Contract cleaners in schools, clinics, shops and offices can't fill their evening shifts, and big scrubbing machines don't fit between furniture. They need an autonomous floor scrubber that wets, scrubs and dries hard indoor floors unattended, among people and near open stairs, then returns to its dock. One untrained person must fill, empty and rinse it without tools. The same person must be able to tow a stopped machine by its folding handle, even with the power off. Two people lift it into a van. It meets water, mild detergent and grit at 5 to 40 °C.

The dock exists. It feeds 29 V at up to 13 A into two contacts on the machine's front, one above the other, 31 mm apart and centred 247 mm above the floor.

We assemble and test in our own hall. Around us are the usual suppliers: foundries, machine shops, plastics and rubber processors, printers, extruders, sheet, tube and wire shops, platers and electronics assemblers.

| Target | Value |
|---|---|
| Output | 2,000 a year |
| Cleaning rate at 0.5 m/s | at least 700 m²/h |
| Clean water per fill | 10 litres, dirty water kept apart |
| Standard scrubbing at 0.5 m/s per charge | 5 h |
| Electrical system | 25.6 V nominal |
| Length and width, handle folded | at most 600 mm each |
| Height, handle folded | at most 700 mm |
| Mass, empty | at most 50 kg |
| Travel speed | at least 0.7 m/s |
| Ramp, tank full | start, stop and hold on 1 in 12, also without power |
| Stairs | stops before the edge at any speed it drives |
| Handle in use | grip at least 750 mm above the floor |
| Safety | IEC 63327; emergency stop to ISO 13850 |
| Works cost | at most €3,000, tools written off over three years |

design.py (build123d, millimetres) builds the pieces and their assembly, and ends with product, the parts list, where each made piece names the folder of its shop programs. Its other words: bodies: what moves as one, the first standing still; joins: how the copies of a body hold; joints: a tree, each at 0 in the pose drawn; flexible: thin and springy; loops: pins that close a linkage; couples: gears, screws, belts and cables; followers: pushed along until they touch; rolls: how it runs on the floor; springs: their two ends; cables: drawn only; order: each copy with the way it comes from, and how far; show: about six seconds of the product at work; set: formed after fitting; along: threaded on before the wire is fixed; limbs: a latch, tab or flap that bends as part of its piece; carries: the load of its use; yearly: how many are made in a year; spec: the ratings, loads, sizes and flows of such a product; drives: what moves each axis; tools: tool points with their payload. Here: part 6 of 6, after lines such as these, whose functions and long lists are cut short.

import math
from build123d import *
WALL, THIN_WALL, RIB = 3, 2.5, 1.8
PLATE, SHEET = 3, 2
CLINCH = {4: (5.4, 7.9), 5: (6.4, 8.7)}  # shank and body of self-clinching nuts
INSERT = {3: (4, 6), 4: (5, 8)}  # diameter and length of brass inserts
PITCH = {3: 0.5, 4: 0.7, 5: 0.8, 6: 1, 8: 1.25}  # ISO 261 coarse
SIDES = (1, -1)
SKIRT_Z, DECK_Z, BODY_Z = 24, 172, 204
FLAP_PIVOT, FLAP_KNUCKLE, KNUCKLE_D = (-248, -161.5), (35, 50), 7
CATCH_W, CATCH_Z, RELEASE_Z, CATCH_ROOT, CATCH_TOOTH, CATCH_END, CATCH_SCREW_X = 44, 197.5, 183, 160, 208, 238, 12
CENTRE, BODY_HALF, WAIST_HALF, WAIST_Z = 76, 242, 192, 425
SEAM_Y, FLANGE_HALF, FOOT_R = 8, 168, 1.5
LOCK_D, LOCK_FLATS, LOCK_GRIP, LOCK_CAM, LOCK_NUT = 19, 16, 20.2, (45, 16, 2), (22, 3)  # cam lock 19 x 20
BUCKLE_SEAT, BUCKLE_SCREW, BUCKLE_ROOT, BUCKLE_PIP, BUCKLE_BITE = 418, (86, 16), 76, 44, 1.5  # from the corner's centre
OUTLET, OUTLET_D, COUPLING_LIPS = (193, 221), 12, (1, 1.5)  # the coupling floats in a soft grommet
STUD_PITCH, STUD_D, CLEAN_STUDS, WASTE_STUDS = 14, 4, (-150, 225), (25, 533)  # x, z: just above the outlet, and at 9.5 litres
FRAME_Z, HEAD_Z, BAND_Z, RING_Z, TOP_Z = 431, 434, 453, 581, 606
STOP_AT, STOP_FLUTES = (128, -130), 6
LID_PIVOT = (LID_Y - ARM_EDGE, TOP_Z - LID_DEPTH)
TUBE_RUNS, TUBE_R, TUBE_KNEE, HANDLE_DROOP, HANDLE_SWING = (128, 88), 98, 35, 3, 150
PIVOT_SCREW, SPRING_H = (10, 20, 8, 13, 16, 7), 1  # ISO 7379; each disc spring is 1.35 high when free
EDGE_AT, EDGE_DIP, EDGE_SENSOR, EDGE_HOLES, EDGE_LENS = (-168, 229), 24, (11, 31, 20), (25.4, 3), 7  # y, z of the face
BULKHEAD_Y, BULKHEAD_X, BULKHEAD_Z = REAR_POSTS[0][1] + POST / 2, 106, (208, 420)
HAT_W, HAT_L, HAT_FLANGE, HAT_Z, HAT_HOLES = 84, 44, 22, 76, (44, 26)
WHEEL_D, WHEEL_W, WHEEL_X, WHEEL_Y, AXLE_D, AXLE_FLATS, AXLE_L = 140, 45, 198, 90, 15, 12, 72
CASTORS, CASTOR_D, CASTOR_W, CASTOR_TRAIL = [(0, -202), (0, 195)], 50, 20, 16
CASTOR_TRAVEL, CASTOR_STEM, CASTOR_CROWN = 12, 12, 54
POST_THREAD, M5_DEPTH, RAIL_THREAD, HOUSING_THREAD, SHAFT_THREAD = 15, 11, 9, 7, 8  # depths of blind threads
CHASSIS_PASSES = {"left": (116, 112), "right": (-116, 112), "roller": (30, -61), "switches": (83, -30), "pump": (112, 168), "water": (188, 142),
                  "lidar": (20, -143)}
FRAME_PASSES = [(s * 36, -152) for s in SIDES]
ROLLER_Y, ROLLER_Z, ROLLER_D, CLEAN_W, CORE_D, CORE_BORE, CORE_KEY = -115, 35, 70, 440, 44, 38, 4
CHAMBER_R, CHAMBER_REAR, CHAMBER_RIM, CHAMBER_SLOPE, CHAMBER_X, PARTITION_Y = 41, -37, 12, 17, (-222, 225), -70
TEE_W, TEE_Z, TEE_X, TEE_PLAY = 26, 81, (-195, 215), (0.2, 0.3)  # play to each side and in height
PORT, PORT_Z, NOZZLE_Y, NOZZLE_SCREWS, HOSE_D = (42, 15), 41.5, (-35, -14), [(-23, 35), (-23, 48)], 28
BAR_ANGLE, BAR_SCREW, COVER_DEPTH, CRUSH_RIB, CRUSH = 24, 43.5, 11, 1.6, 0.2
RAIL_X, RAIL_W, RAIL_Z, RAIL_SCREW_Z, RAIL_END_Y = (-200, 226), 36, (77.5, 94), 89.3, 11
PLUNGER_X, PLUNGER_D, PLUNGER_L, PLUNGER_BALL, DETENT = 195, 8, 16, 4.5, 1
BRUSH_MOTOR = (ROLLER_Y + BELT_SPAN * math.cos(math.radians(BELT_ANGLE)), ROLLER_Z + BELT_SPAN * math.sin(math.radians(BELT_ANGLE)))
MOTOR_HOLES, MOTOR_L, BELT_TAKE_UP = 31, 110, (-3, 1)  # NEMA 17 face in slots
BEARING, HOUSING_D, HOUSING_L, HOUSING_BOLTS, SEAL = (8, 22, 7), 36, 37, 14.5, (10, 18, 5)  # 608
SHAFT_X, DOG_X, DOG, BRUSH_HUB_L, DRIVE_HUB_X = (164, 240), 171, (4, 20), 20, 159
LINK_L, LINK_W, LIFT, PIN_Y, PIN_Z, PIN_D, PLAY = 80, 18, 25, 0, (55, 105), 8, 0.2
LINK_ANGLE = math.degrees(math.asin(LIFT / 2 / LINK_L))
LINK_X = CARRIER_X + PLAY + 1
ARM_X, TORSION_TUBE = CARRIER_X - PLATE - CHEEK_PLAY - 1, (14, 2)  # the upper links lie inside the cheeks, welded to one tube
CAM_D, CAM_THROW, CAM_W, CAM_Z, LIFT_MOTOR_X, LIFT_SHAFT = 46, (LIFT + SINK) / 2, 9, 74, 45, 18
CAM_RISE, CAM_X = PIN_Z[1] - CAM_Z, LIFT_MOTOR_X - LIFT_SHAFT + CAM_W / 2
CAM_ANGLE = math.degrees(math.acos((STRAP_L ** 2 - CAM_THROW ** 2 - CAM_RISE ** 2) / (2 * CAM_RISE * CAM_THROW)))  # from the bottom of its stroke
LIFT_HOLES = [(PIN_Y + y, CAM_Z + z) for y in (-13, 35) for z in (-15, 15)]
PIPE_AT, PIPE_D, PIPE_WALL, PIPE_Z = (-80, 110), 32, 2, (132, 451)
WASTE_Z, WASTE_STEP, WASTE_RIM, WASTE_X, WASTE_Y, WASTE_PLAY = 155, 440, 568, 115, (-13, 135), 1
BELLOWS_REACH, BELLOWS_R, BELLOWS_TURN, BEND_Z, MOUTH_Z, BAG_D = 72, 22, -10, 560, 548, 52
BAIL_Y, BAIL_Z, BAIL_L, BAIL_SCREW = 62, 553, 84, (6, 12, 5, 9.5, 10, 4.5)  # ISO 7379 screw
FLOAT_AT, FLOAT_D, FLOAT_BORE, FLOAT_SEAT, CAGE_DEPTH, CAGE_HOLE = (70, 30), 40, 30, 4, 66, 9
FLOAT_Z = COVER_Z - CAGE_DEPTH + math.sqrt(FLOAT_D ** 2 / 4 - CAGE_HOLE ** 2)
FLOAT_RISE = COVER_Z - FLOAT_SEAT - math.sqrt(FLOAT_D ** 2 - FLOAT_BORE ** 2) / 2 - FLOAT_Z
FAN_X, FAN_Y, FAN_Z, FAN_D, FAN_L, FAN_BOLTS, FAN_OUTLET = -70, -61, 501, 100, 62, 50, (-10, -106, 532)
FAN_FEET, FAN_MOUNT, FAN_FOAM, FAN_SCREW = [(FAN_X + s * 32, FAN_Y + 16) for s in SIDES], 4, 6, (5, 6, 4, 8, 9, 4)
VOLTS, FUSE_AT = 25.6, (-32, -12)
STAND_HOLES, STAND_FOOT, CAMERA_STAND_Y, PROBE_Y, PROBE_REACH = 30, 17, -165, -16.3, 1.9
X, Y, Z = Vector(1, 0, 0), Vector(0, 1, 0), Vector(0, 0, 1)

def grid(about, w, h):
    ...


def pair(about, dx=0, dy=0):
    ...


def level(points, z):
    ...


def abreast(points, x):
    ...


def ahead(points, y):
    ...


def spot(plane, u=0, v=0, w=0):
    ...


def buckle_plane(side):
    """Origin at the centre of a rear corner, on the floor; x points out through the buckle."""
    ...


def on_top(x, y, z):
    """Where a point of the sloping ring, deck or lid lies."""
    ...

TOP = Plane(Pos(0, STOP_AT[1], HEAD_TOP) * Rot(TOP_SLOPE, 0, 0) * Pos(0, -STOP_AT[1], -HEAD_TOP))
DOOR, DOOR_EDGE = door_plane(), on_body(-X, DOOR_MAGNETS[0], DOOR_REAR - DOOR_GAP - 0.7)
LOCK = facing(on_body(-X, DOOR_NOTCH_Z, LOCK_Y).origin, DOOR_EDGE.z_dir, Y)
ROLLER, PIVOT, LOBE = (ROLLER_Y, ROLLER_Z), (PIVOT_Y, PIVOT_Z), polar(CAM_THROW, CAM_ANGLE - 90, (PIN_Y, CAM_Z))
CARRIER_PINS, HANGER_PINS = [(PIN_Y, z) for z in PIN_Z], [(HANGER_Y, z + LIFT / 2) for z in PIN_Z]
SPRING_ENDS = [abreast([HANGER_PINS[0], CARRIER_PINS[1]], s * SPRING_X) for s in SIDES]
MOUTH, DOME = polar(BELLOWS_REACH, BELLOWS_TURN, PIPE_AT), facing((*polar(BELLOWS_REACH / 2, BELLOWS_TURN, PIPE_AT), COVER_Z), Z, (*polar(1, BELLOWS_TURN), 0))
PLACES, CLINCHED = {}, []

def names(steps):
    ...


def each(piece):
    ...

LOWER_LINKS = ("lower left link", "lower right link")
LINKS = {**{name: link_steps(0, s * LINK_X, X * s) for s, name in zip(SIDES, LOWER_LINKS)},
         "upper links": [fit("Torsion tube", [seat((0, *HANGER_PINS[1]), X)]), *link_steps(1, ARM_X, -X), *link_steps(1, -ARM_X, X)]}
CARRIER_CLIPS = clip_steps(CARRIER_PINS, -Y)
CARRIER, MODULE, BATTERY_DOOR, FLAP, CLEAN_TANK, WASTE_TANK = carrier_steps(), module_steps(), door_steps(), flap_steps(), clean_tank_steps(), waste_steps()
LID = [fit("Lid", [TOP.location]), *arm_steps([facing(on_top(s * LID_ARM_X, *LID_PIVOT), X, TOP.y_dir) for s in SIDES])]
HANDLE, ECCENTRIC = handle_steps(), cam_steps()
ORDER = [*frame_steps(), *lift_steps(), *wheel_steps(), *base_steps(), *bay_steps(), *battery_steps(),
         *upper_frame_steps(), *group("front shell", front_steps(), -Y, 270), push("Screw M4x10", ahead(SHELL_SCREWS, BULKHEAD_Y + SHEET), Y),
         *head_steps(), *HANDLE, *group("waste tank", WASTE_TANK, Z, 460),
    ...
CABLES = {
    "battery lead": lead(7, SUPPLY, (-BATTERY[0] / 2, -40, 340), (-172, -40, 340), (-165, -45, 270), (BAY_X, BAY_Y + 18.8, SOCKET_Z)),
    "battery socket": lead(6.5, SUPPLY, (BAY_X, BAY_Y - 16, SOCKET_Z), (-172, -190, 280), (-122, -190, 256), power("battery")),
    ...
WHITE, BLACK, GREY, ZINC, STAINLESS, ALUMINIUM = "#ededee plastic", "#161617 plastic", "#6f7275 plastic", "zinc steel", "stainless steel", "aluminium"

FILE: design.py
MADE = {
    ("PP", WHITE): ["Skirt", "Side cap"],
    ("PC-ABS", WHITE): ["Front shell", "Door", "Hood", "Contact block", "Rod seat", "Trim", "Rear shell", "Top deck", "Lid"],
    ("ABS", WHITE): ["Clean tank"],
    ("ABS", BLACK): ["Base deck", "Body floor", "Waist tray", "Well", "Upper well", "Bezel"],
    ("TPE", "#e6cf14 plastic"): ["Pivot cap"],
    ("PC", "#0d0d0f plastic"): ["Band"],
    ("PC", "#f7f4cf plastic"): ["Light ring"],
    ("PA6-GF30", WHITE): ["Handle hub"],
    ("zinc", "zinc"): ["Hinge arm"],
    ("PA6-GF30", BLACK): ["Grip", "Chamber", "End cover", "Squeegee holder", "Nozzle", "Belt case", "Bail"],
    ("PP-GF30", GREY): ["Waste tank", "Drive hub", "Idle hub"],
    ("PP", GREY): ["Waste cover", "Filter lid", "Float cage", "Baffle"],
    ("acetal (POM)", WHITE): ["Buckle", "Cam"],
    ("acetal (POM)", BLACK): ["Tank catch"],
    ("silicone", "#e4e4e4 rubber"): ["Filler cap", "SIM flap"],
    ("rubber NR", "#b5532e rubber"): ["Front strip", "Rear strip"],
    ("rubber EPDM", "black rubber"): ["Battery pad"],
    ("foam", "black foam"): ["Port seal", "Waste gasket", "Filter seal", "Fan mount"],
    ("structural steel S355", "black paint"): ["Chassis", "Hat bracket", "Link hanger"],
    ("structural steel S355", ZINC): ["Upper frame", "Left handle bracket", "Right handle bracket"],
    ("steel DC01", ZINC): ["Right bulkhead", "Flap strike", "Lift bracket", "Cam flag", "Fan bracket", "Battery keeper"],
    ("stainless steel 304", STAINLESS): ["Carrier", "Link", "Torsion tube", "Cam strap", "Drive plate", "Retaining bar", "Drip bar", "Hinge rod",
                                         "Exhaust pipe"],
    ("stainless steel 303", STAINLESS): ["Cross pin", "Link pin", "Drive shaft", "Cam hub"],
    ("aluminium 5052-H32", ALUMINIUM): ["Left bulkhead", "Board panel", "Battery tray", "Stand", "Camera plate"],
    ("aluminium 6061-T6", ALUMINIUM): ["Post", "Head post", "Axle clamp", "Pivot post", "Bearing housing"],
    ("aluminium 6063-T6", ALUMINIUM): ["Rail", "Handle tube"],
    ("PVC", GREY): ["Suction pipe"],
    ("brass C360", "nickel"): ["Contact"],
    ("FR4", "green"): ["Power board", "Motion board", "Head board"],
}
STANDARD = {"Magnet": "MAGNET 5x2", "Flap magnet": "MAGNET 8x3", "Standoff": "STANDOFF M3x10",
            **{f"Insert M{d}": f"INSERT M{d}x{length}" for d, (_, length) in INSERT.items()}, **{f"Clinch nut M{d}": f"CLINCH M{d}" for d in CLINCH},
            **{f"Clinch stud M{d}": f"STUD M{d}x12" for d in CLINCH},
            "Bearing outer ring": "BEARING 608", "Bearing inner ring": "BEARING 608"}  # stainless and sealed, S608-2RS
# Machine screws that have no lock nut carry a thread-locking patch
FASTENERS = {"Dog": "ISO2338 4x20", "Clamp dowel": "ISO2338 4x12", "Post dowel": "ISO2338 3x8", "E-clip": "DIN6799 6", "Washer M5": "ISO7089 M5",
             "Thin nut M5": "ISO4035 M5", **{f"Lock nut M{d}": f"ISO10511 M{d}" for d in (3, 4, 5)},
             **{name: name.replace("Tapping screw", "TAPPING").replace("Screw", "ISO7380") for name in PLACES if name.startswith(("Screw", "Tapping"))}}


def unit(name, material, finish, grams, threads=()):
    return {"bought": name, "material": material, "finish": finish, "grams": grams, **({"threads": threads} if threads else {})}


def threads_at(points, way, d, length, male=False, pitch=None):
    return [{"male": male, "d": d, "pitch": pitch or PITCH[d], "from": list(p), "to": list(Vector(p) + way * length)} for p in points]


def stud(z, d, length, pitch=None):
    return threads_at([(0, 0, z)], -Z, d, length, True, pitch)


def joined(first, second, how):
    """Each copy of the first piece with one copy, or with each of a list in turn."""
    return [[a, second if isinstance(second, str) else second[k], how] for k, a in enumerate(each(first))]


def hinge(name, on, at, axis, limits=None, **words):
    return {"name": name, "type": "hinge", "on": on, "moves": name, "at": list(at), "axis": list(axis), **({"range": limits} if limits else {}), **words}


def slide(name, on, at, axis, limits, **words):
    return {**hinge(name, on, at, axis, limits, **words), "type": "slide"}


HUB_MOTOR = "brushless hub motor 24 V 100 W, 140 x 45, 4.5 N m, with Hall sensors, 1024-line encoder and spring-applied brake 3.2 N m"
CASTOR = "swivel castor, top plate 56 x 40, 50 x 20 polyurethane, 40 kg"
SPRUNG_CASTOR = "spring-loaded swivel castor, 50 x 20 polyurethane, 146 high, 12 of travel at 20 to 50 N, 40 kg"
LIFT_MOTOR = "worm gear motor 24 V 14 W, 10 rpm, 3.5 N m, 58 x 40, shaft 8 mm with M4 in its end"
ROLLER_MOTOR = "brushless motor 42 x 110, 24 V 78 W, 2000 rpm, 0.38 N m, with Hall sensors and built-in driver"
PLUNGER = "ball plunger M8 x 16, slot, stainless, 15 to 30 N"
STOP_BUTTON = "emergency stop button 16 mm, 25 mm head, twist release, 2 NC"
CAM_LOCK = "cam lock 19 x 20, cam 45, 2 keys, keyed alike"
UNITS = {
    "Hub stator": unit(HUB_MOTOR, "steel", "steel", 760), "Hub rotor": unit(HUB_MOTOR, "aluminium", "black paint", 1100),
    "Hub brake": unit(HUB_MOTOR, "steel", "steel", 380), "Tyre": unit(HUB_MOTOR, "rubber", "#55585b rubber", 260),
    "Castor plate": unit(CASTOR, ZINC, ZINC, 60), "Castor fork": unit(CASTOR, ZINC, ZINC, 90), "Castor wheel": unit(CASTOR, "polyurethane", GREY, 33),
    "Sprung castor barrel": unit(SPRUNG_CASTOR, ZINC, ZINC, 210), "Sprung castor fork": unit(SPRUNG_CASTOR, ZINC, ZINC, 110),
    "Sprung castor wheel": unit(SPRUNG_CASTOR, "polyurethane", GREY, 33),
    "Lift motor": unit(LIFT_MOTOR, "steel", ZINC, 390, threads_at([(PIN_Y - y, z - CAM_Z, 0) for y, z in LIFT_HOLES], -Z, 4, 6)),
    "Lift motor shaft": unit(LIFT_MOTOR, "steel", "steel", 19, threads_at([(0, 0, LIFT_SHAFT)], -Z, 4, SHAFT_THREAD)),
    "Roller motor": unit(ROLLER_MOTOR, "steel", "black paint", 850, threads_at(level(grid((0, 0), MOTOR_HOLES, MOTOR_HOLES), 0), -Z, 3, 6)),
    "Roller motor shaft": unit(ROLLER_MOTOR, "steel", "steel", 12),
    "Pulley": unit("timing pulley 3GT, 40 teeth, bore 8 with flat", "aluminium", ALUMINIUM, 26),
    "Pinion": unit("timing pulley 3GT, 15 teeth, bore 5 with flat", "aluminium", ALUMINIUM, 4),
    "Belt": unit("timing belt 240-3GT, 6 wide", "rubber", "black rubber", 4),
    "Large washer": unit("large washer ISO7093 M4, 12 x 1", STAINLESS, STAINLESS, 0.8),
    "Cam washer": unit("penny washer M4, 16 x 1", STAINLESS, STAINLESS, 1.5),
    "Contact washer": unit("large washer ISO7093 M5, 15 x 1.2", STAINLESS, STAINLESS, 1.5),
    "Deck sleeve": unit("compression limiter M5, 7 x 23, steel", ZINC, ZINC, 2.8),
    "Grip sleeve": unit("compression limiter M5, 7 x 28, steel", ZINC, ZINC, 3.4),
    "Post spacer": unit("round spacer M6 x 3, bore 6.4, outside 12, steel", ZINC, ZINC, 1.9),
    "Sealing washer": unit("EPDM sealing washer 4 x 9 x 1.5", "rubber EPDM", "black rubber", 0.1),
    "Stop pin": unit("hardened dowel pin 8 m6 x 24, steel, ISO 8734", "hardened steel", "steel", 9.4),
    "Lid pin": unit("knurled pin 5 x 24, stainless", STAINLESS, STAINLESS, 3.7),
    "Flap pin": unit("knurled pin 3 x 32, stainless", STAINLESS, STAINLESS, 1.8),
    "Shaft seal": unit("rotary shaft seal 10 x 18 x 5, NBR", "rubber NBR", "black rubber", 2),
    "Plunger": unit(PLUNGER, STAINLESS, STAINLESS, 4.8, stud(PLUNGER_L, PLUNGER_D, PLUNGER_L)),
    "Plunger ball": unit(PLUNGER, "hardened steel", "steel", 0.4),
    "Brush spring": unit("extension spring 1 x 8, stainless, free length 60, fitted 93.5, 0.57 N/mm", STAINLESS, STAINLESS, 6.5),
    "Link bush": unit("flanged plain bush 8 x 10 x 4, flange 15, plastic", "acetal", GREY, 0.3),
    "Handle bush": unit("flanged plain bush 10 x 12 x 15, flange 18, plastic", "acetal", GREY, 1),
    "Disc spring": unit("disc spring 20 x 10.2 x 0.8, pressed from 1.35 to 1 high, 660 N", "spring steel", "blackened steel", 1.5),
    "Pivot screw": unit("stainless shoulder screw 10 x 20, M8", STAINLESS, STAINLESS, 27, stud(-PIVOT_SCREW[1], *PIVOT_SCREW[2:4])),
    "Bail screw": unit("shoulder screw 6 x 12, M5, ISO 7379, stainless", STAINLESS, STAINLESS, 6, stud(-BAIL_SCREW[1], *BAIL_SCREW[2:4])),
    "Thumb screw": unit("knurled thumb screw M4 x 8, with collar, head 16 x 9.5", STAINLESS, STAINLESS, 8.4, stud(0, 4, 8)),
    "Fan screw": unit("shoulder screw 5 x 6, M4, stainless", STAINLESS, STAINLESS, 3.5, stud(-FAN_SCREW[1], *FAN_SCREW[2:4])),
    "Panel nut": unit("thin panel nut M16x1, hexagon 19, 2.5 thick, brass", "brass", "nickel", 2.6, threads_at([(0, 0, 0)], Z, 16, 2.5, pitch=1)),
    "Cable tie": {**unit("cable tie 3.6 x 140, nylon, 180 N", "PA6", BLACK, 0.7), "flexible": True},
    **{f"Hose cuff {d}": unit(f"rubber hose cuff for a {d} mm spigot", "rubber EPDM", "black rubber", 5) for d in (HOSE_D, PIPE_D)},

    "Air sleeve": unit("silicone hose sleeve for 32 mm spigots, 20 long", "silicone", "black rubber", 5),
    "Grommet": unit("rubber grommet for a 20 mm hole, 20 x 16, 3 mm panel", "rubber", "black rubber", 1),
    "P-clip": unit("nylon P-clip 8 mm", "PA6", BLACK, 1), "Exhaust clip": unit("nylon P-clip 28 mm", "PA6", BLACK, 3),
    "Brush": unit("roller brush 70 x 440, nylon bristles on a PP core", "PP", "#2f3f66 plastic", 330),
    "Pump": unit("diaphragm water pump 24 V 4 W, 0.3 l/min, push-in ports for 6 mm tube", "PP", BLACK, 95),
    "Valve": unit("solenoid water valve 24 V 3 W, normally closed, push-in ports for 6 mm tube", "POM", BLACK, 60),
    "Tube cap": unit("push-in end cap 8 mm", "POM", BLACK, 2), "Tube elbow": unit("push-in elbow 8 to 6 mm", "POM", BLACK, 4),
    "Tank outlet": unit("self-closing coupling insert 8 mm with strainer", "ABS", GREY, 4),
    "Coupling": unit("panel coupling body 8 mm with O-ring, M16 x 1, push-in port for 6 mm tube", "POM", GREY, 4, stud(0, 16, 10, 1)),
    "Coupling grommet": unit("soft rubber grommet for a 20 mm hole, 20 x 16, 2 mm panel, 40 Shore A", "rubber EPDM", "black rubber", 1),
    "Level stud": unit("copper level stud M4 x 12, mushroom head 10 x 2", "copper", "copper", 2, stud(-3.5, STUD_D, 8.5)),
    "Level probe": unit("two domed sprung contact pins in a block, 4 mm stroke, pressed in 2", "PA6", BLACK, 6,
                        threads_at(level(pair((0, 0), STAND_HOLES / 2), 0), -Z, 3, 7)),
    "Elbow": unit("flanged hose elbow 32 mm with its gasket", "ABS", BLACK, 23),
    "Friction washer": unit("fibre friction washer 10.4 x 21 x 1", "phenolic laminate", GREY, 0.5),
    "Bellows": unit("silicone bellows elbow 30 mm", "silicone", "black rubber", 44),
    "Bag": unit("drawstring filter bag 52 x 190", "fabric", "white fabric", 12),
    "Float": unit("hollow PP float ball 40 mm", "PP", WHITE, 9),
    "HEPA filter": unit("washable HEPA filter cassette 198 x 76 x 14, water-repellent", "felt", "white felt", 60),
    "Fan": unit("brushless suction fan 24 V 150 W, 15 kPa, sealed motor and driver cooled by the working air", "PA6-GF30", BLACK, 620,
                threads_at(ahead(grid((0, 0), FAN_BOLTS, FAN_BOLTS), 0), -Y, 4, 9)),
    "Battery": unit("LiFePO4 battery 25.6 V 42 Ah with protection board (BMS), thermistor and pull loop", "ABS", "#26282b plastic", 9000),
    "Strap": {**unit("hook-and-loop strap 20 mm", "fabric", "black fabric", 8), "flexible": True},
    "Battery socket": unit("keyed two-pole snap-in panel socket 60 A", "PA6", "yellow plastic", 7),
    "Battery plug": unit("keyed two-pole plug 60 A", "PA6", "yellow plastic", 9),
    "Ring terminal": unit("crimp ring terminal M5, 2.5 to 6 mm2", "copper", "tin", 2),
    "Power button": unit("lit push button 16 mm, latching, 24 V 3 A", STAINLESS, STAINLESS, 14, stud(0, 16, 10, 1)),
    "Brake release button": unit("push button 16 mm, latching, 1 NO and 1 NC, 24 V 3 A", STAINLESS, STAINLESS, 14, stud(0, 16, 10, 1)),
    "Stop button": unit(STOP_BUTTON, "PA6", "#c4161c plastic", 10, stud(0, 16, 10, 1)), "Stop button head": unit(STOP_BUTTON, "PA6", "#c4161c plastic", 6),
    "Lock barrel": unit(CAM_LOCK, "zinc die-cast", "chrome", 20.8, stud(0, LOCK_D, LOCK_GRIP - PLAY, 1)),
    "Lock barrel nut": unit("thin panel nut M19x1, hexagon 22, 3 thick, steel", ZINC, ZINC, 3.2,
                            threads_at([(0, 0, 0)], Z, LOCK_D, LOCK_NUT[1], pitch=1)),
    "Lock plug": unit(CAM_LOCK, "zinc die-cast, with a zinc steel cam", ZINC, 28),
    "Proximity switch": unit("inductive proximity switch M8 x 22, 24 V, NPN, 3 mm range", STAINLESS, STAINLESS, 9, stud(PLATE, 8, PLATE, 1)),
    "Wheel driver": unit("two-channel hub motor driver 24 V, 2 x 15 A, two brake outputs with economy hold and a separate release supply, CAN, "
                         "ramp set to 0.5 m/s2", "aluminium", "black paint", 260),
    "Computer": unit("navigation computer 12 V 15 W with inertial sensor and Wi-Fi", "aluminium", ALUMINIUM, 240),
    "Router": unit("4G router 12 V 3 W with SIM slot", "ABS", BLACK, 160),
    "Lidar": unit("2D lidar 12 V 2 W, 25 m", "PC", BLACK, 110),
    "Colour camera": unit("colour camera 5 V 1 W, USB", "PC", BLACK, 45, threads_at(level(pair((0, 0), STAND_HOLES / 2), 0), Z, 3, 7)),
    "Depth camera": unit("structured-light depth camera 5 V 2 W, USB", "PC", BLACK, 50, threads_at(level(pair((0, 0), STAND_HOLES / 2), 0), Z, 3, 7)),
    "Sonar": unit("twin ultrasonic sensor 5 V 0.1 W", "ABS", "#cfd0d2 plastic", 16),
    "Drop sensor": unit("infrared drop sensor 5 V 0.1 W, 50 to 300 mm, open collector, snap-in, with loop-through socket", "PC", BLACK, 6),
    "Edge sensor": unit("time-of-flight sensor 5 V 0.3 W, 50 to 1500 mm, 10 ms, open collector, 11 x 31 x 20", "PC", BLACK, 15,
                        threads_at(abreast(pair((0, -EDGE_HOLES[1]), EDGE_HOLES[0] / 2), -EDGE_SENSOR[0] / 2), X, 3, EDGE_SENSOR[0])),
    "Speaker": unit("speaker 36 mm, 8 ohm 2 W", "steel", "black paint", 10),
    "LED strip": {**unit("LED strip 12 V 8 W, 10 mm wide, self-adhesive", "PET", WHITE, 18), "flexible": True},
    "Screen": unit("7 inch touch screen 165 x 100 with cover glass, 5 V 3 W", "glass", "#1b2433 plastic", 260),
}

SPINDLE = ["Drive shaft-1", "Dog-1", "Pulley-1", "Large washer-1", "Screw M4x8-1", "Bearing inner ring-1", "Bearing inner ring-2"]
BRUSH = ["Brush-1", "Drive hub-1", "Idle hub-1", "Bearing inner ring-3"]
ROTOR = ["Roller motor shaft-1", "Pinion-1"]
WHEELS, ENDS = ("left wheel", "right wheel"), ("front", "rear")
CASTOR_WHEELS = [["front castor wheel", "Castor wheel-1"], ["rear castor wheel", "Sprung castor wheel-1"]]
LIFT_RANGE, LOWERED, RAISED = [-4, math.ceil(2 * LINK_ANGLE)], -round(CAM_ANGLE), 180 - round(CAM_ANGLE)

product = {
    "name": "Autonomous floor scrubber",
    "yearly": 2000,
    "pieces": {**{name: {"folder": name.lower().replace(" ", "_"), "material": material, "finish": finish}
                  for (material, finish), kinds in MADE.items() for name in kinds},
               "Flap": {"folder": "flap", "material": "PP", "finish": WHITE, "set": True},
               "Tank floor": {"folder": "tank_floor", "material": "ABS", "finish": WHITE, "set": True},  # its rib is melted down as it is joined
               "Face seal": {"folder": "face_seal", "material": "silicone", "finish": "black rubber", "flexible": True},
               "Contact nut": {"bought": "ISO4035 M5", "material": "brass", "finish": "brass"},
               "Groove screw": {"bought": "TAPPING 2.9x9.5", "material": "stainless steel A2", "finish": "blackened steel"},
               **{name: {"bought": size} for name, size in STANDARD.items()},
               **{name: {"bought": size, "material": "stainless steel A2", "finish": STAINLESS} for name, size in FASTENERS.items()}, **UNITS},
    "bodies": {
        "frame": ["Chassis-1"],
        **{wheel: [f"Hub rotor-{k}", f"Tyre-{k}"] for k, wheel in enumerate(WHEELS, 1)},
        "front castor": ["Castor fork-1"], "rear castor": ["Sprung castor fork-1"], **{body: [wheel] for body, wheel in CASTOR_WHEELS},
        "lift": [n for n in names(ECCENTRIC) if n != "Cam strap-1"] + ["Lift motor shaft-1"], "cam strap": ["Cam strap-1"],
        **{name: names(steps) for name, steps in LINKS.items()},
        "carrier": [n for n in names(CARRIER + CARRIER_CLIPS) if n not in SPINDLE + ROTOR] + ["Plunger-1", "Cross pin-2"],
        "detent": ["Plunger ball-1"], "spindle": SPINDLE, "roller motor": ROTOR,
        "module": [n for n in names(MODULE) if n not in BRUSH], "brush": BRUSH,
        "handle": [n for n in names(HANDLE) if not n.startswith(("Friction washer", "Disc spring", "Pivot screw"))],
        "lid": names(LID), "door": names(BATTERY_DOOR), "lock": ["Lock plug-1"], "flap": names(FLAP), "stop": ["Stop button head-1"],
        "clean tank": names(CLEAN_TANK), "waste tank": [n for n in names(WASTE_TANK) if n not in ("Bail-1", "Float-1")],
        "bail": ["Bail-1"], "float": ["Float-1"],
    },
    "joins": [
        *joined("Hat bracket", "Chassis-1", "weld"), *joined("Link hanger", "Chassis-1", "weld"), *CLINCHED,
        *[[link, "Torsion tube-1", "weld"] for link in each("Link")[2:]],
        *joined("Grommet", ["Chassis-1"] * len(CHASSIS_PASSES) + ["Upper frame-1"] * len(FRAME_PASSES), "snap"),
        *joined("Drop sensor", "Chassis-1", "snap"), *joined("Coupling grommet", "Left bulkhead-1", "snap"),
        *joined("Link bush", sorted(each("Link") * 2), "press"), *joined("Handle bush", each("Handle hub"), "press"),
        *joined("Pivot cap", each("Handle hub"), "press"),
        *joined("Bearing outer ring", ["Bearing housing-1", "Bearing housing-1", "End cover-1"], "press"),
        *joined("Bearing inner ring", ["Drive shaft-1", "Drive shaft-1", "Idle hub-1"], "press"),
        *joined("Shaft seal", "Bearing housing-1", "press"), *joined("Dog", "Drive shaft-1", "press"), *joined("Pinion", "Roller motor shaft-1", "glue"),
        *joined("Cam", "Cam hub-1", "press"), *joined("Port seal", "Nozzle-1", "glue"),
        *joined("Hose cuff 28", ["Nozzle-1", "Fan-1", "Exhaust pipe-1"], "press"), *joined("Hose cuff 32", "Suction pipe-1", "press"),
        *joined("P-clip", "Drip bar-1", "clamp"), *joined("Exhaust clip", "Exhaust pipe-1", "clamp"), *joined("Cable tie", "Board panel-1", "tie"),
        *joined("Tube cap", "Drip bar-1", "press"),
        *joined("Tube elbow", "Drip bar-1", "press"),  # push-in: a toothed collet grips, an O-ring seals
        *joined("Drive hub", "Brush-1", "weld"), *joined("Idle hub", "Brush-1", "weld"),  # by ultrasound, through the core; the keys carry the torque
        *joined("Side cap", ["Flap-1", "Skirt-1"], "weld"), *joined("Flap pin", "Skirt-1", "press"),
        *joined("Magnet", "Door-1", "glue"), *joined("Flap", "Flap magnet-1", "stake"),
        *joined("Rod seat", "Front shell-1", "glue"), *joined("Suction pipe", "Upper well-1", "glue"),
        *joined("Face seal", "Upper well-1", "press"), *joined("Air sleeve", "Elbow-1", "press"), *joined("Air sleeve", "Upper well-1", "press"),
        *joined("Battery pad", "Battery tray-1", "glue"), *joined("Strap", "Battery tray-1", "tie"),  # the strap closes by hook and loop
        *joined("Battery socket", "Battery tray-1", "snap"), *joined("Battery plug", "Battery socket-1", "press"),  # sprung contacts hold it
        *joined("Sonar", ["Front shell-1"] + ["Rear shell-1"] * 3, "glue"), *joined("Speaker", "Rear shell-1", "glue"),
        *joined("SIM flap", "Rear shell-1", "snap"),
        *joined("Bezel", "Band-1", "glue"), *joined("LED strip", "Top deck-1", "glue"), *joined("Screen", "Top deck-1", "glue"),
        *joined("Stop pin", each("Pivot post"), "press"), *joined("Lid pin", "Top deck-1", "press"),
        *joined("Tank floor", "Clean tank-1", "weld"), *joined("Tank outlet", "Clean tank-1", "glue"), *joined("Filler cap", "Clean tank-1", "snap"),
        *joined("Bellows", "Waste tank-1", "press"), *joined("Waste cover", "Waste tank-1", "snap"), *joined("Baffle", "Waste tank-1", "rests"),
        *joined("Bag", "Bellows-1", "press"),  # its drawstring is tied round the mouth
        *joined("Float cage", "Waste cover-1", "weld"), *joined("Filter seal", "Filter lid-1", "press"), *joined("Filter seal", "Waste cover-1", "press"),
    ],
    "joints": [
        *[hinge(wheel, "frame", (s * WHEEL_X, WHEEL_Y, WHEEL_D / 2), X) for s, wheel in zip(SIDES, WHEELS)],
        hinge("front castor", "frame", (*CASTORS[0], HAT_Z), Z),
        {**slide("rear castor", "frame", (*CASTORS[1], HAT_Z), Z, [0, CASTOR_TRAVEL], holds_by="load"),
         "type": "turn-slide"},  # its own spring presses it down
        *[hinge(f"{end} castor wheel", f"{end} castor", (x, y + CASTOR_TRAIL, CASTOR_D / 2), X) for (x, y), end in zip(CASTORS, ENDS)],
        hinge("lift", "frame", (LIFT_MOTOR_X, PIN_Y, CAM_Z), X, [LOWERED, RAISED]),
        *[hinge(name, "frame", (s * LINK_X, *HANGER_PINS[0]), -X, LIFT_RANGE) for s, name in zip(SIDES, LOWER_LINKS)],
        hinge("upper links", "frame", (ARM_X, *HANGER_PINS[1]), -X, LIFT_RANGE),
        hinge("cam strap", "lift", (CAM_X, *LOBE), X),
        hinge("carrier", "upper links", (ARM_X, *CARRIER_PINS[1]), X, LIFT_RANGE),
        slide("detent", "carrier", (PLUNGER_X, ROLLER_Y, TEE_Z + WALL), Z, [0, 1.5]),
        hinge("spindle", "carrier", (RAIL_X[1], *ROLLER), X), hinge("roller motor", "carrier", (RAIL_X[1], *BRUSH_MOTOR), X),
        slide("module", "carrier", (0, ROLLER_Y, TEE_Z), -X, [0, 490], comes_out=True, after={"flap": 100}),
        slide("brush", "spindle", (DOG_X, *ROLLER), -X, [0, 490], comes_out=True, after={"flap": 100}),
        hinge("handle", "frame", (0, *PIVOT), -X, [0, HANDLE_SWING], holds_by=["Friction washer-1", "Handle hub-1"]),
        hinge("lid", "frame", on_top(0, *LID_PIVOT), X, [0, 94], holds_by="hand"),  # its weight keeps it shut
        hinge("door", "frame", DOOR.origin, DOOR.z_dir, [0, 105], holds_by=["Magnet-1", "Right bulkhead-1"], after={"lock": 90}),
        hinge("lock", "door", LOCK.origin, LOCK.z_dir, [0, 90], holds_by=["Lock plug-1", "Lock barrel-1"]),
        hinge("flap", "frame", (*FLAP_PIVOT, FLAP_KNUCKLE[0]), Z, [0, 190], holds_by=["Flap magnet-1", "Flap strike-1"]),
        slide("stop", "frame", on_top(*STOP_AT, TOP_Z), -TOP.z_dir, [0, 3]),  # sprung and latched inside the bought button
        slide("clean tank", "frame", (0, CATCH_TOOTH, BODY_Z), Y, [0, 260], comes_out=True, after={"tank catch": 4, "left buckle": 4, "right buckle": 4}),
        slide("waste tank", "frame", (0, BAIL_Y, WASTE_Z), Z, [0, 460], comes_out=True, holds_by="hand", after={"lid": 94}),
        hinge("bail", "waste tank", (0, BAIL_Y, BAIL_Z), X, [0, 117], holds_by="hand", after={"lid": 94}),
        slide("float", "waste tank", (*FLOAT_AT, FLOAT_Z), Z, [0, round(FLOAT_RISE, 1)], holds_by="load"),
    ],
    "limbs": [{"name": "tank catch", "of": "Tank catch-1", "box": [[-CATCH_W, CATCH_ROOT + 7, DECK_Z], [CATCH_W, CATCH_END + 1, BODY_Z + 5]],
               "at": [0, CATCH_ROOT + 7, CATCH_Z + WALL / 2], "axis": [-1, 0, 0], "range": [0, 4]},
              *[{"name": f"{side} buckle", "of": f"Buckle-{k}", "box": [[0, -10, BUCKLE_SEAT - 1], [BUCKLE_ROOT - 0.1, 10, WAIST_Z + 2]],
                 "at": list(spot(buckle_plane(s), BUCKLE_ROOT, 0, BUCKLE_SEAT + WALL / 2)), "axis": list(-buckle_plane(s).y_dir), "range": [0, 4]}
                for k, s, side in ((1, 1, "left"), (2, -1, "right"))]],
    "loops": [{"between": [name, "carrier"], "at": [s * LINK_X, *CARRIER_PINS[0]], "axis": [1, 0, 0]} for s, name in zip(SIDES, LOWER_LINKS)]
             + [{"between": ["cam strap", "carrier"], "at": [CAM_X, *CARRIER_PINS[1]],
                 "axis": [1, 0, 0]},  # the floor can raise the pin in its slot
                {"between": ["brush", "module"], "at": [CHAMBER_X[0] - COVER_DEPTH + BEARING[2] / 2, *ROLLER], "axis": [1, 0, 0]}],
    "springs": [{"copy": copy, "from": ["frame", list(foot)], "to": ["carrier", list(top)]} for copy, (foot, top) in zip(each("Brush spring"), SPRING_ENDS)],
    "followers": [{"joint": "detent", "between": ["Plunger ball-1", "Chamber-1"], "toward": -1}],
    "couples": [{"follows": "roller motor", "drive": "spindle", "between": ["Pinion-1", "Pulley-1"], "belt": "Belt-1"}],
    "drives": [*[{"joint": wheel, "by": [f"Hub stator-{k}", f"Hub rotor-{k}"], "rated": 4.5, "peak": 10, "speed": 655, "brake": True}
                 for k, wheel in enumerate(WHEELS, 1)],
               {"joint": "lift", "by": ["Lift motor-1", "Lift motor shaft-1"], "rated": 3.5, "peak": 3.5, "speed": 48},
               {"joint": "spindle", "by": ["Roller motor-1", "Roller motor shaft-1"], "rated": 1, "peak": 2.5, "speed": 4200}],
    "rolls": {"along": [0, -1, 0], "wheels": [[wheel, f"Tyre-{k}"] for k, wheel in enumerate(WHEELS, 1)] + CASTOR_WHEELS},
    # Rails. Battery: 25.6 V, 42 Ah, through the 30 A fuse; charged from the front contacts at 29 V, 13 A through a 20 A fuse and an ideal diode.
    # Motor rail: 25.6 V, 30 A, behind two stop relays in series. Behind the power button: two rails of 12 V, 3 A (power board; computer 2.2 A,
    # head 1.1 A), and 5 V, 1 A with 3.3 V on each of the motion and head boards.
    # Hub motors (2 x 4 A, 10 A peak) with Hall sensors, encoders and brakes (2 x 0.4 A): wheel driver on the motor rail; "left wheel", "right wheel".
    # The brakes close by their springs whenever that rail is dead: 91 N at the tyres, against 43 N on a ramp of 1 in 12. The lift's worm locks itself.
    # To tow the robot, the release button in the battery bay feeds the brakes alone from the battery's 5 A fuse, ahead of power button and relays,
    # and its other contact opens the stop loop; "release button", "brake release". Work ends at 10% charge, which holds them open for 5 h.
    # Roller motor (3.3 A, 8 A peak) and fan (6 A): their own drivers behind 10 A fuses, speed from the motion board; "roller motor", "fan".
    # Lift motor (0.6 A, held to that): bridge on the motion board, behind a 3 A fuse; "lift motor". Its end switches: "raised switch", "lowered switch".
    # Pump and valve (0.2 A each): switches on the motion board; "pump", "valve".
    # Stop button: each contact feeds the coil of one relay, the second also that of the fused precharge's relay. The motion board reads both contacts
    # and the rail behind each relay: one that stays live in a stop, or skips the precharge, shows a welded contact and bars the run; "stop button".
    # Lidar, cameras, screen and router: ports of the computer. Sonars, edge and drop sensors, level probes, speakers and light ring: motion and head boards.
    # These currents are the most that each takes. The 5 h are for standard scrubbing at 0.5 m/s: fan at 70% of its speed 52 W, roller at 500 rpm 50 W,
    "cables": list(CABLES.values()),
    "tools": [{"on": "Tank floor-1", "at": [0, CATCH_ROOT, BODY_Z + WALL], "payload_kg": 10}],  # the clean water, which lies on the whole floor
    "carries": [{"on": ["Tank floor-1"], "newtons": 100},
                {"on": ["Waste tank-1"], "newtons": 100}],  # each tank full; the water passes from one to the other
    "order": ORDER,
    "show": [{"move": {"lift": RAISED}, "seconds": 0.7}, {"move": {"roll": 150}, "seconds": 0.6}, {"move": {"lift": 0, "spindle": 360}, "seconds": 0.7},
             {"move": {"roll": 750, "spindle": 3240}, "seconds": 2.4, "steady": True}, {"move": {"lift": RAISED, "handle": HANDLE_SWING}, "seconds": 1.2},
             {"move": {"handle": 0}, "seconds": 0.8}, {"move": {"lid": 90}, "seconds": 0.8}],
    "spec": {"size": [503, None, 629], "grams": 40000, "volts": VOLTS, "run_hours": 5,
             "flows": [{"of": "water", "bar": 0.02, "in": [OUTLET[0], SEAM_Y + 18, OUTLET[1]], "out": [OUTLET[0], BULKHEAD_Y - 26, OUTLET[1]], "bore": 3},
                       {"of": "water", "bar": 0.15, "in": [*PIPE_AT, PIPE_Z[0] + 2], "out": [*MOUTH, MOUTH_Z + 2],
                        "bore": 24}]},  # air and water, under vacuum
}
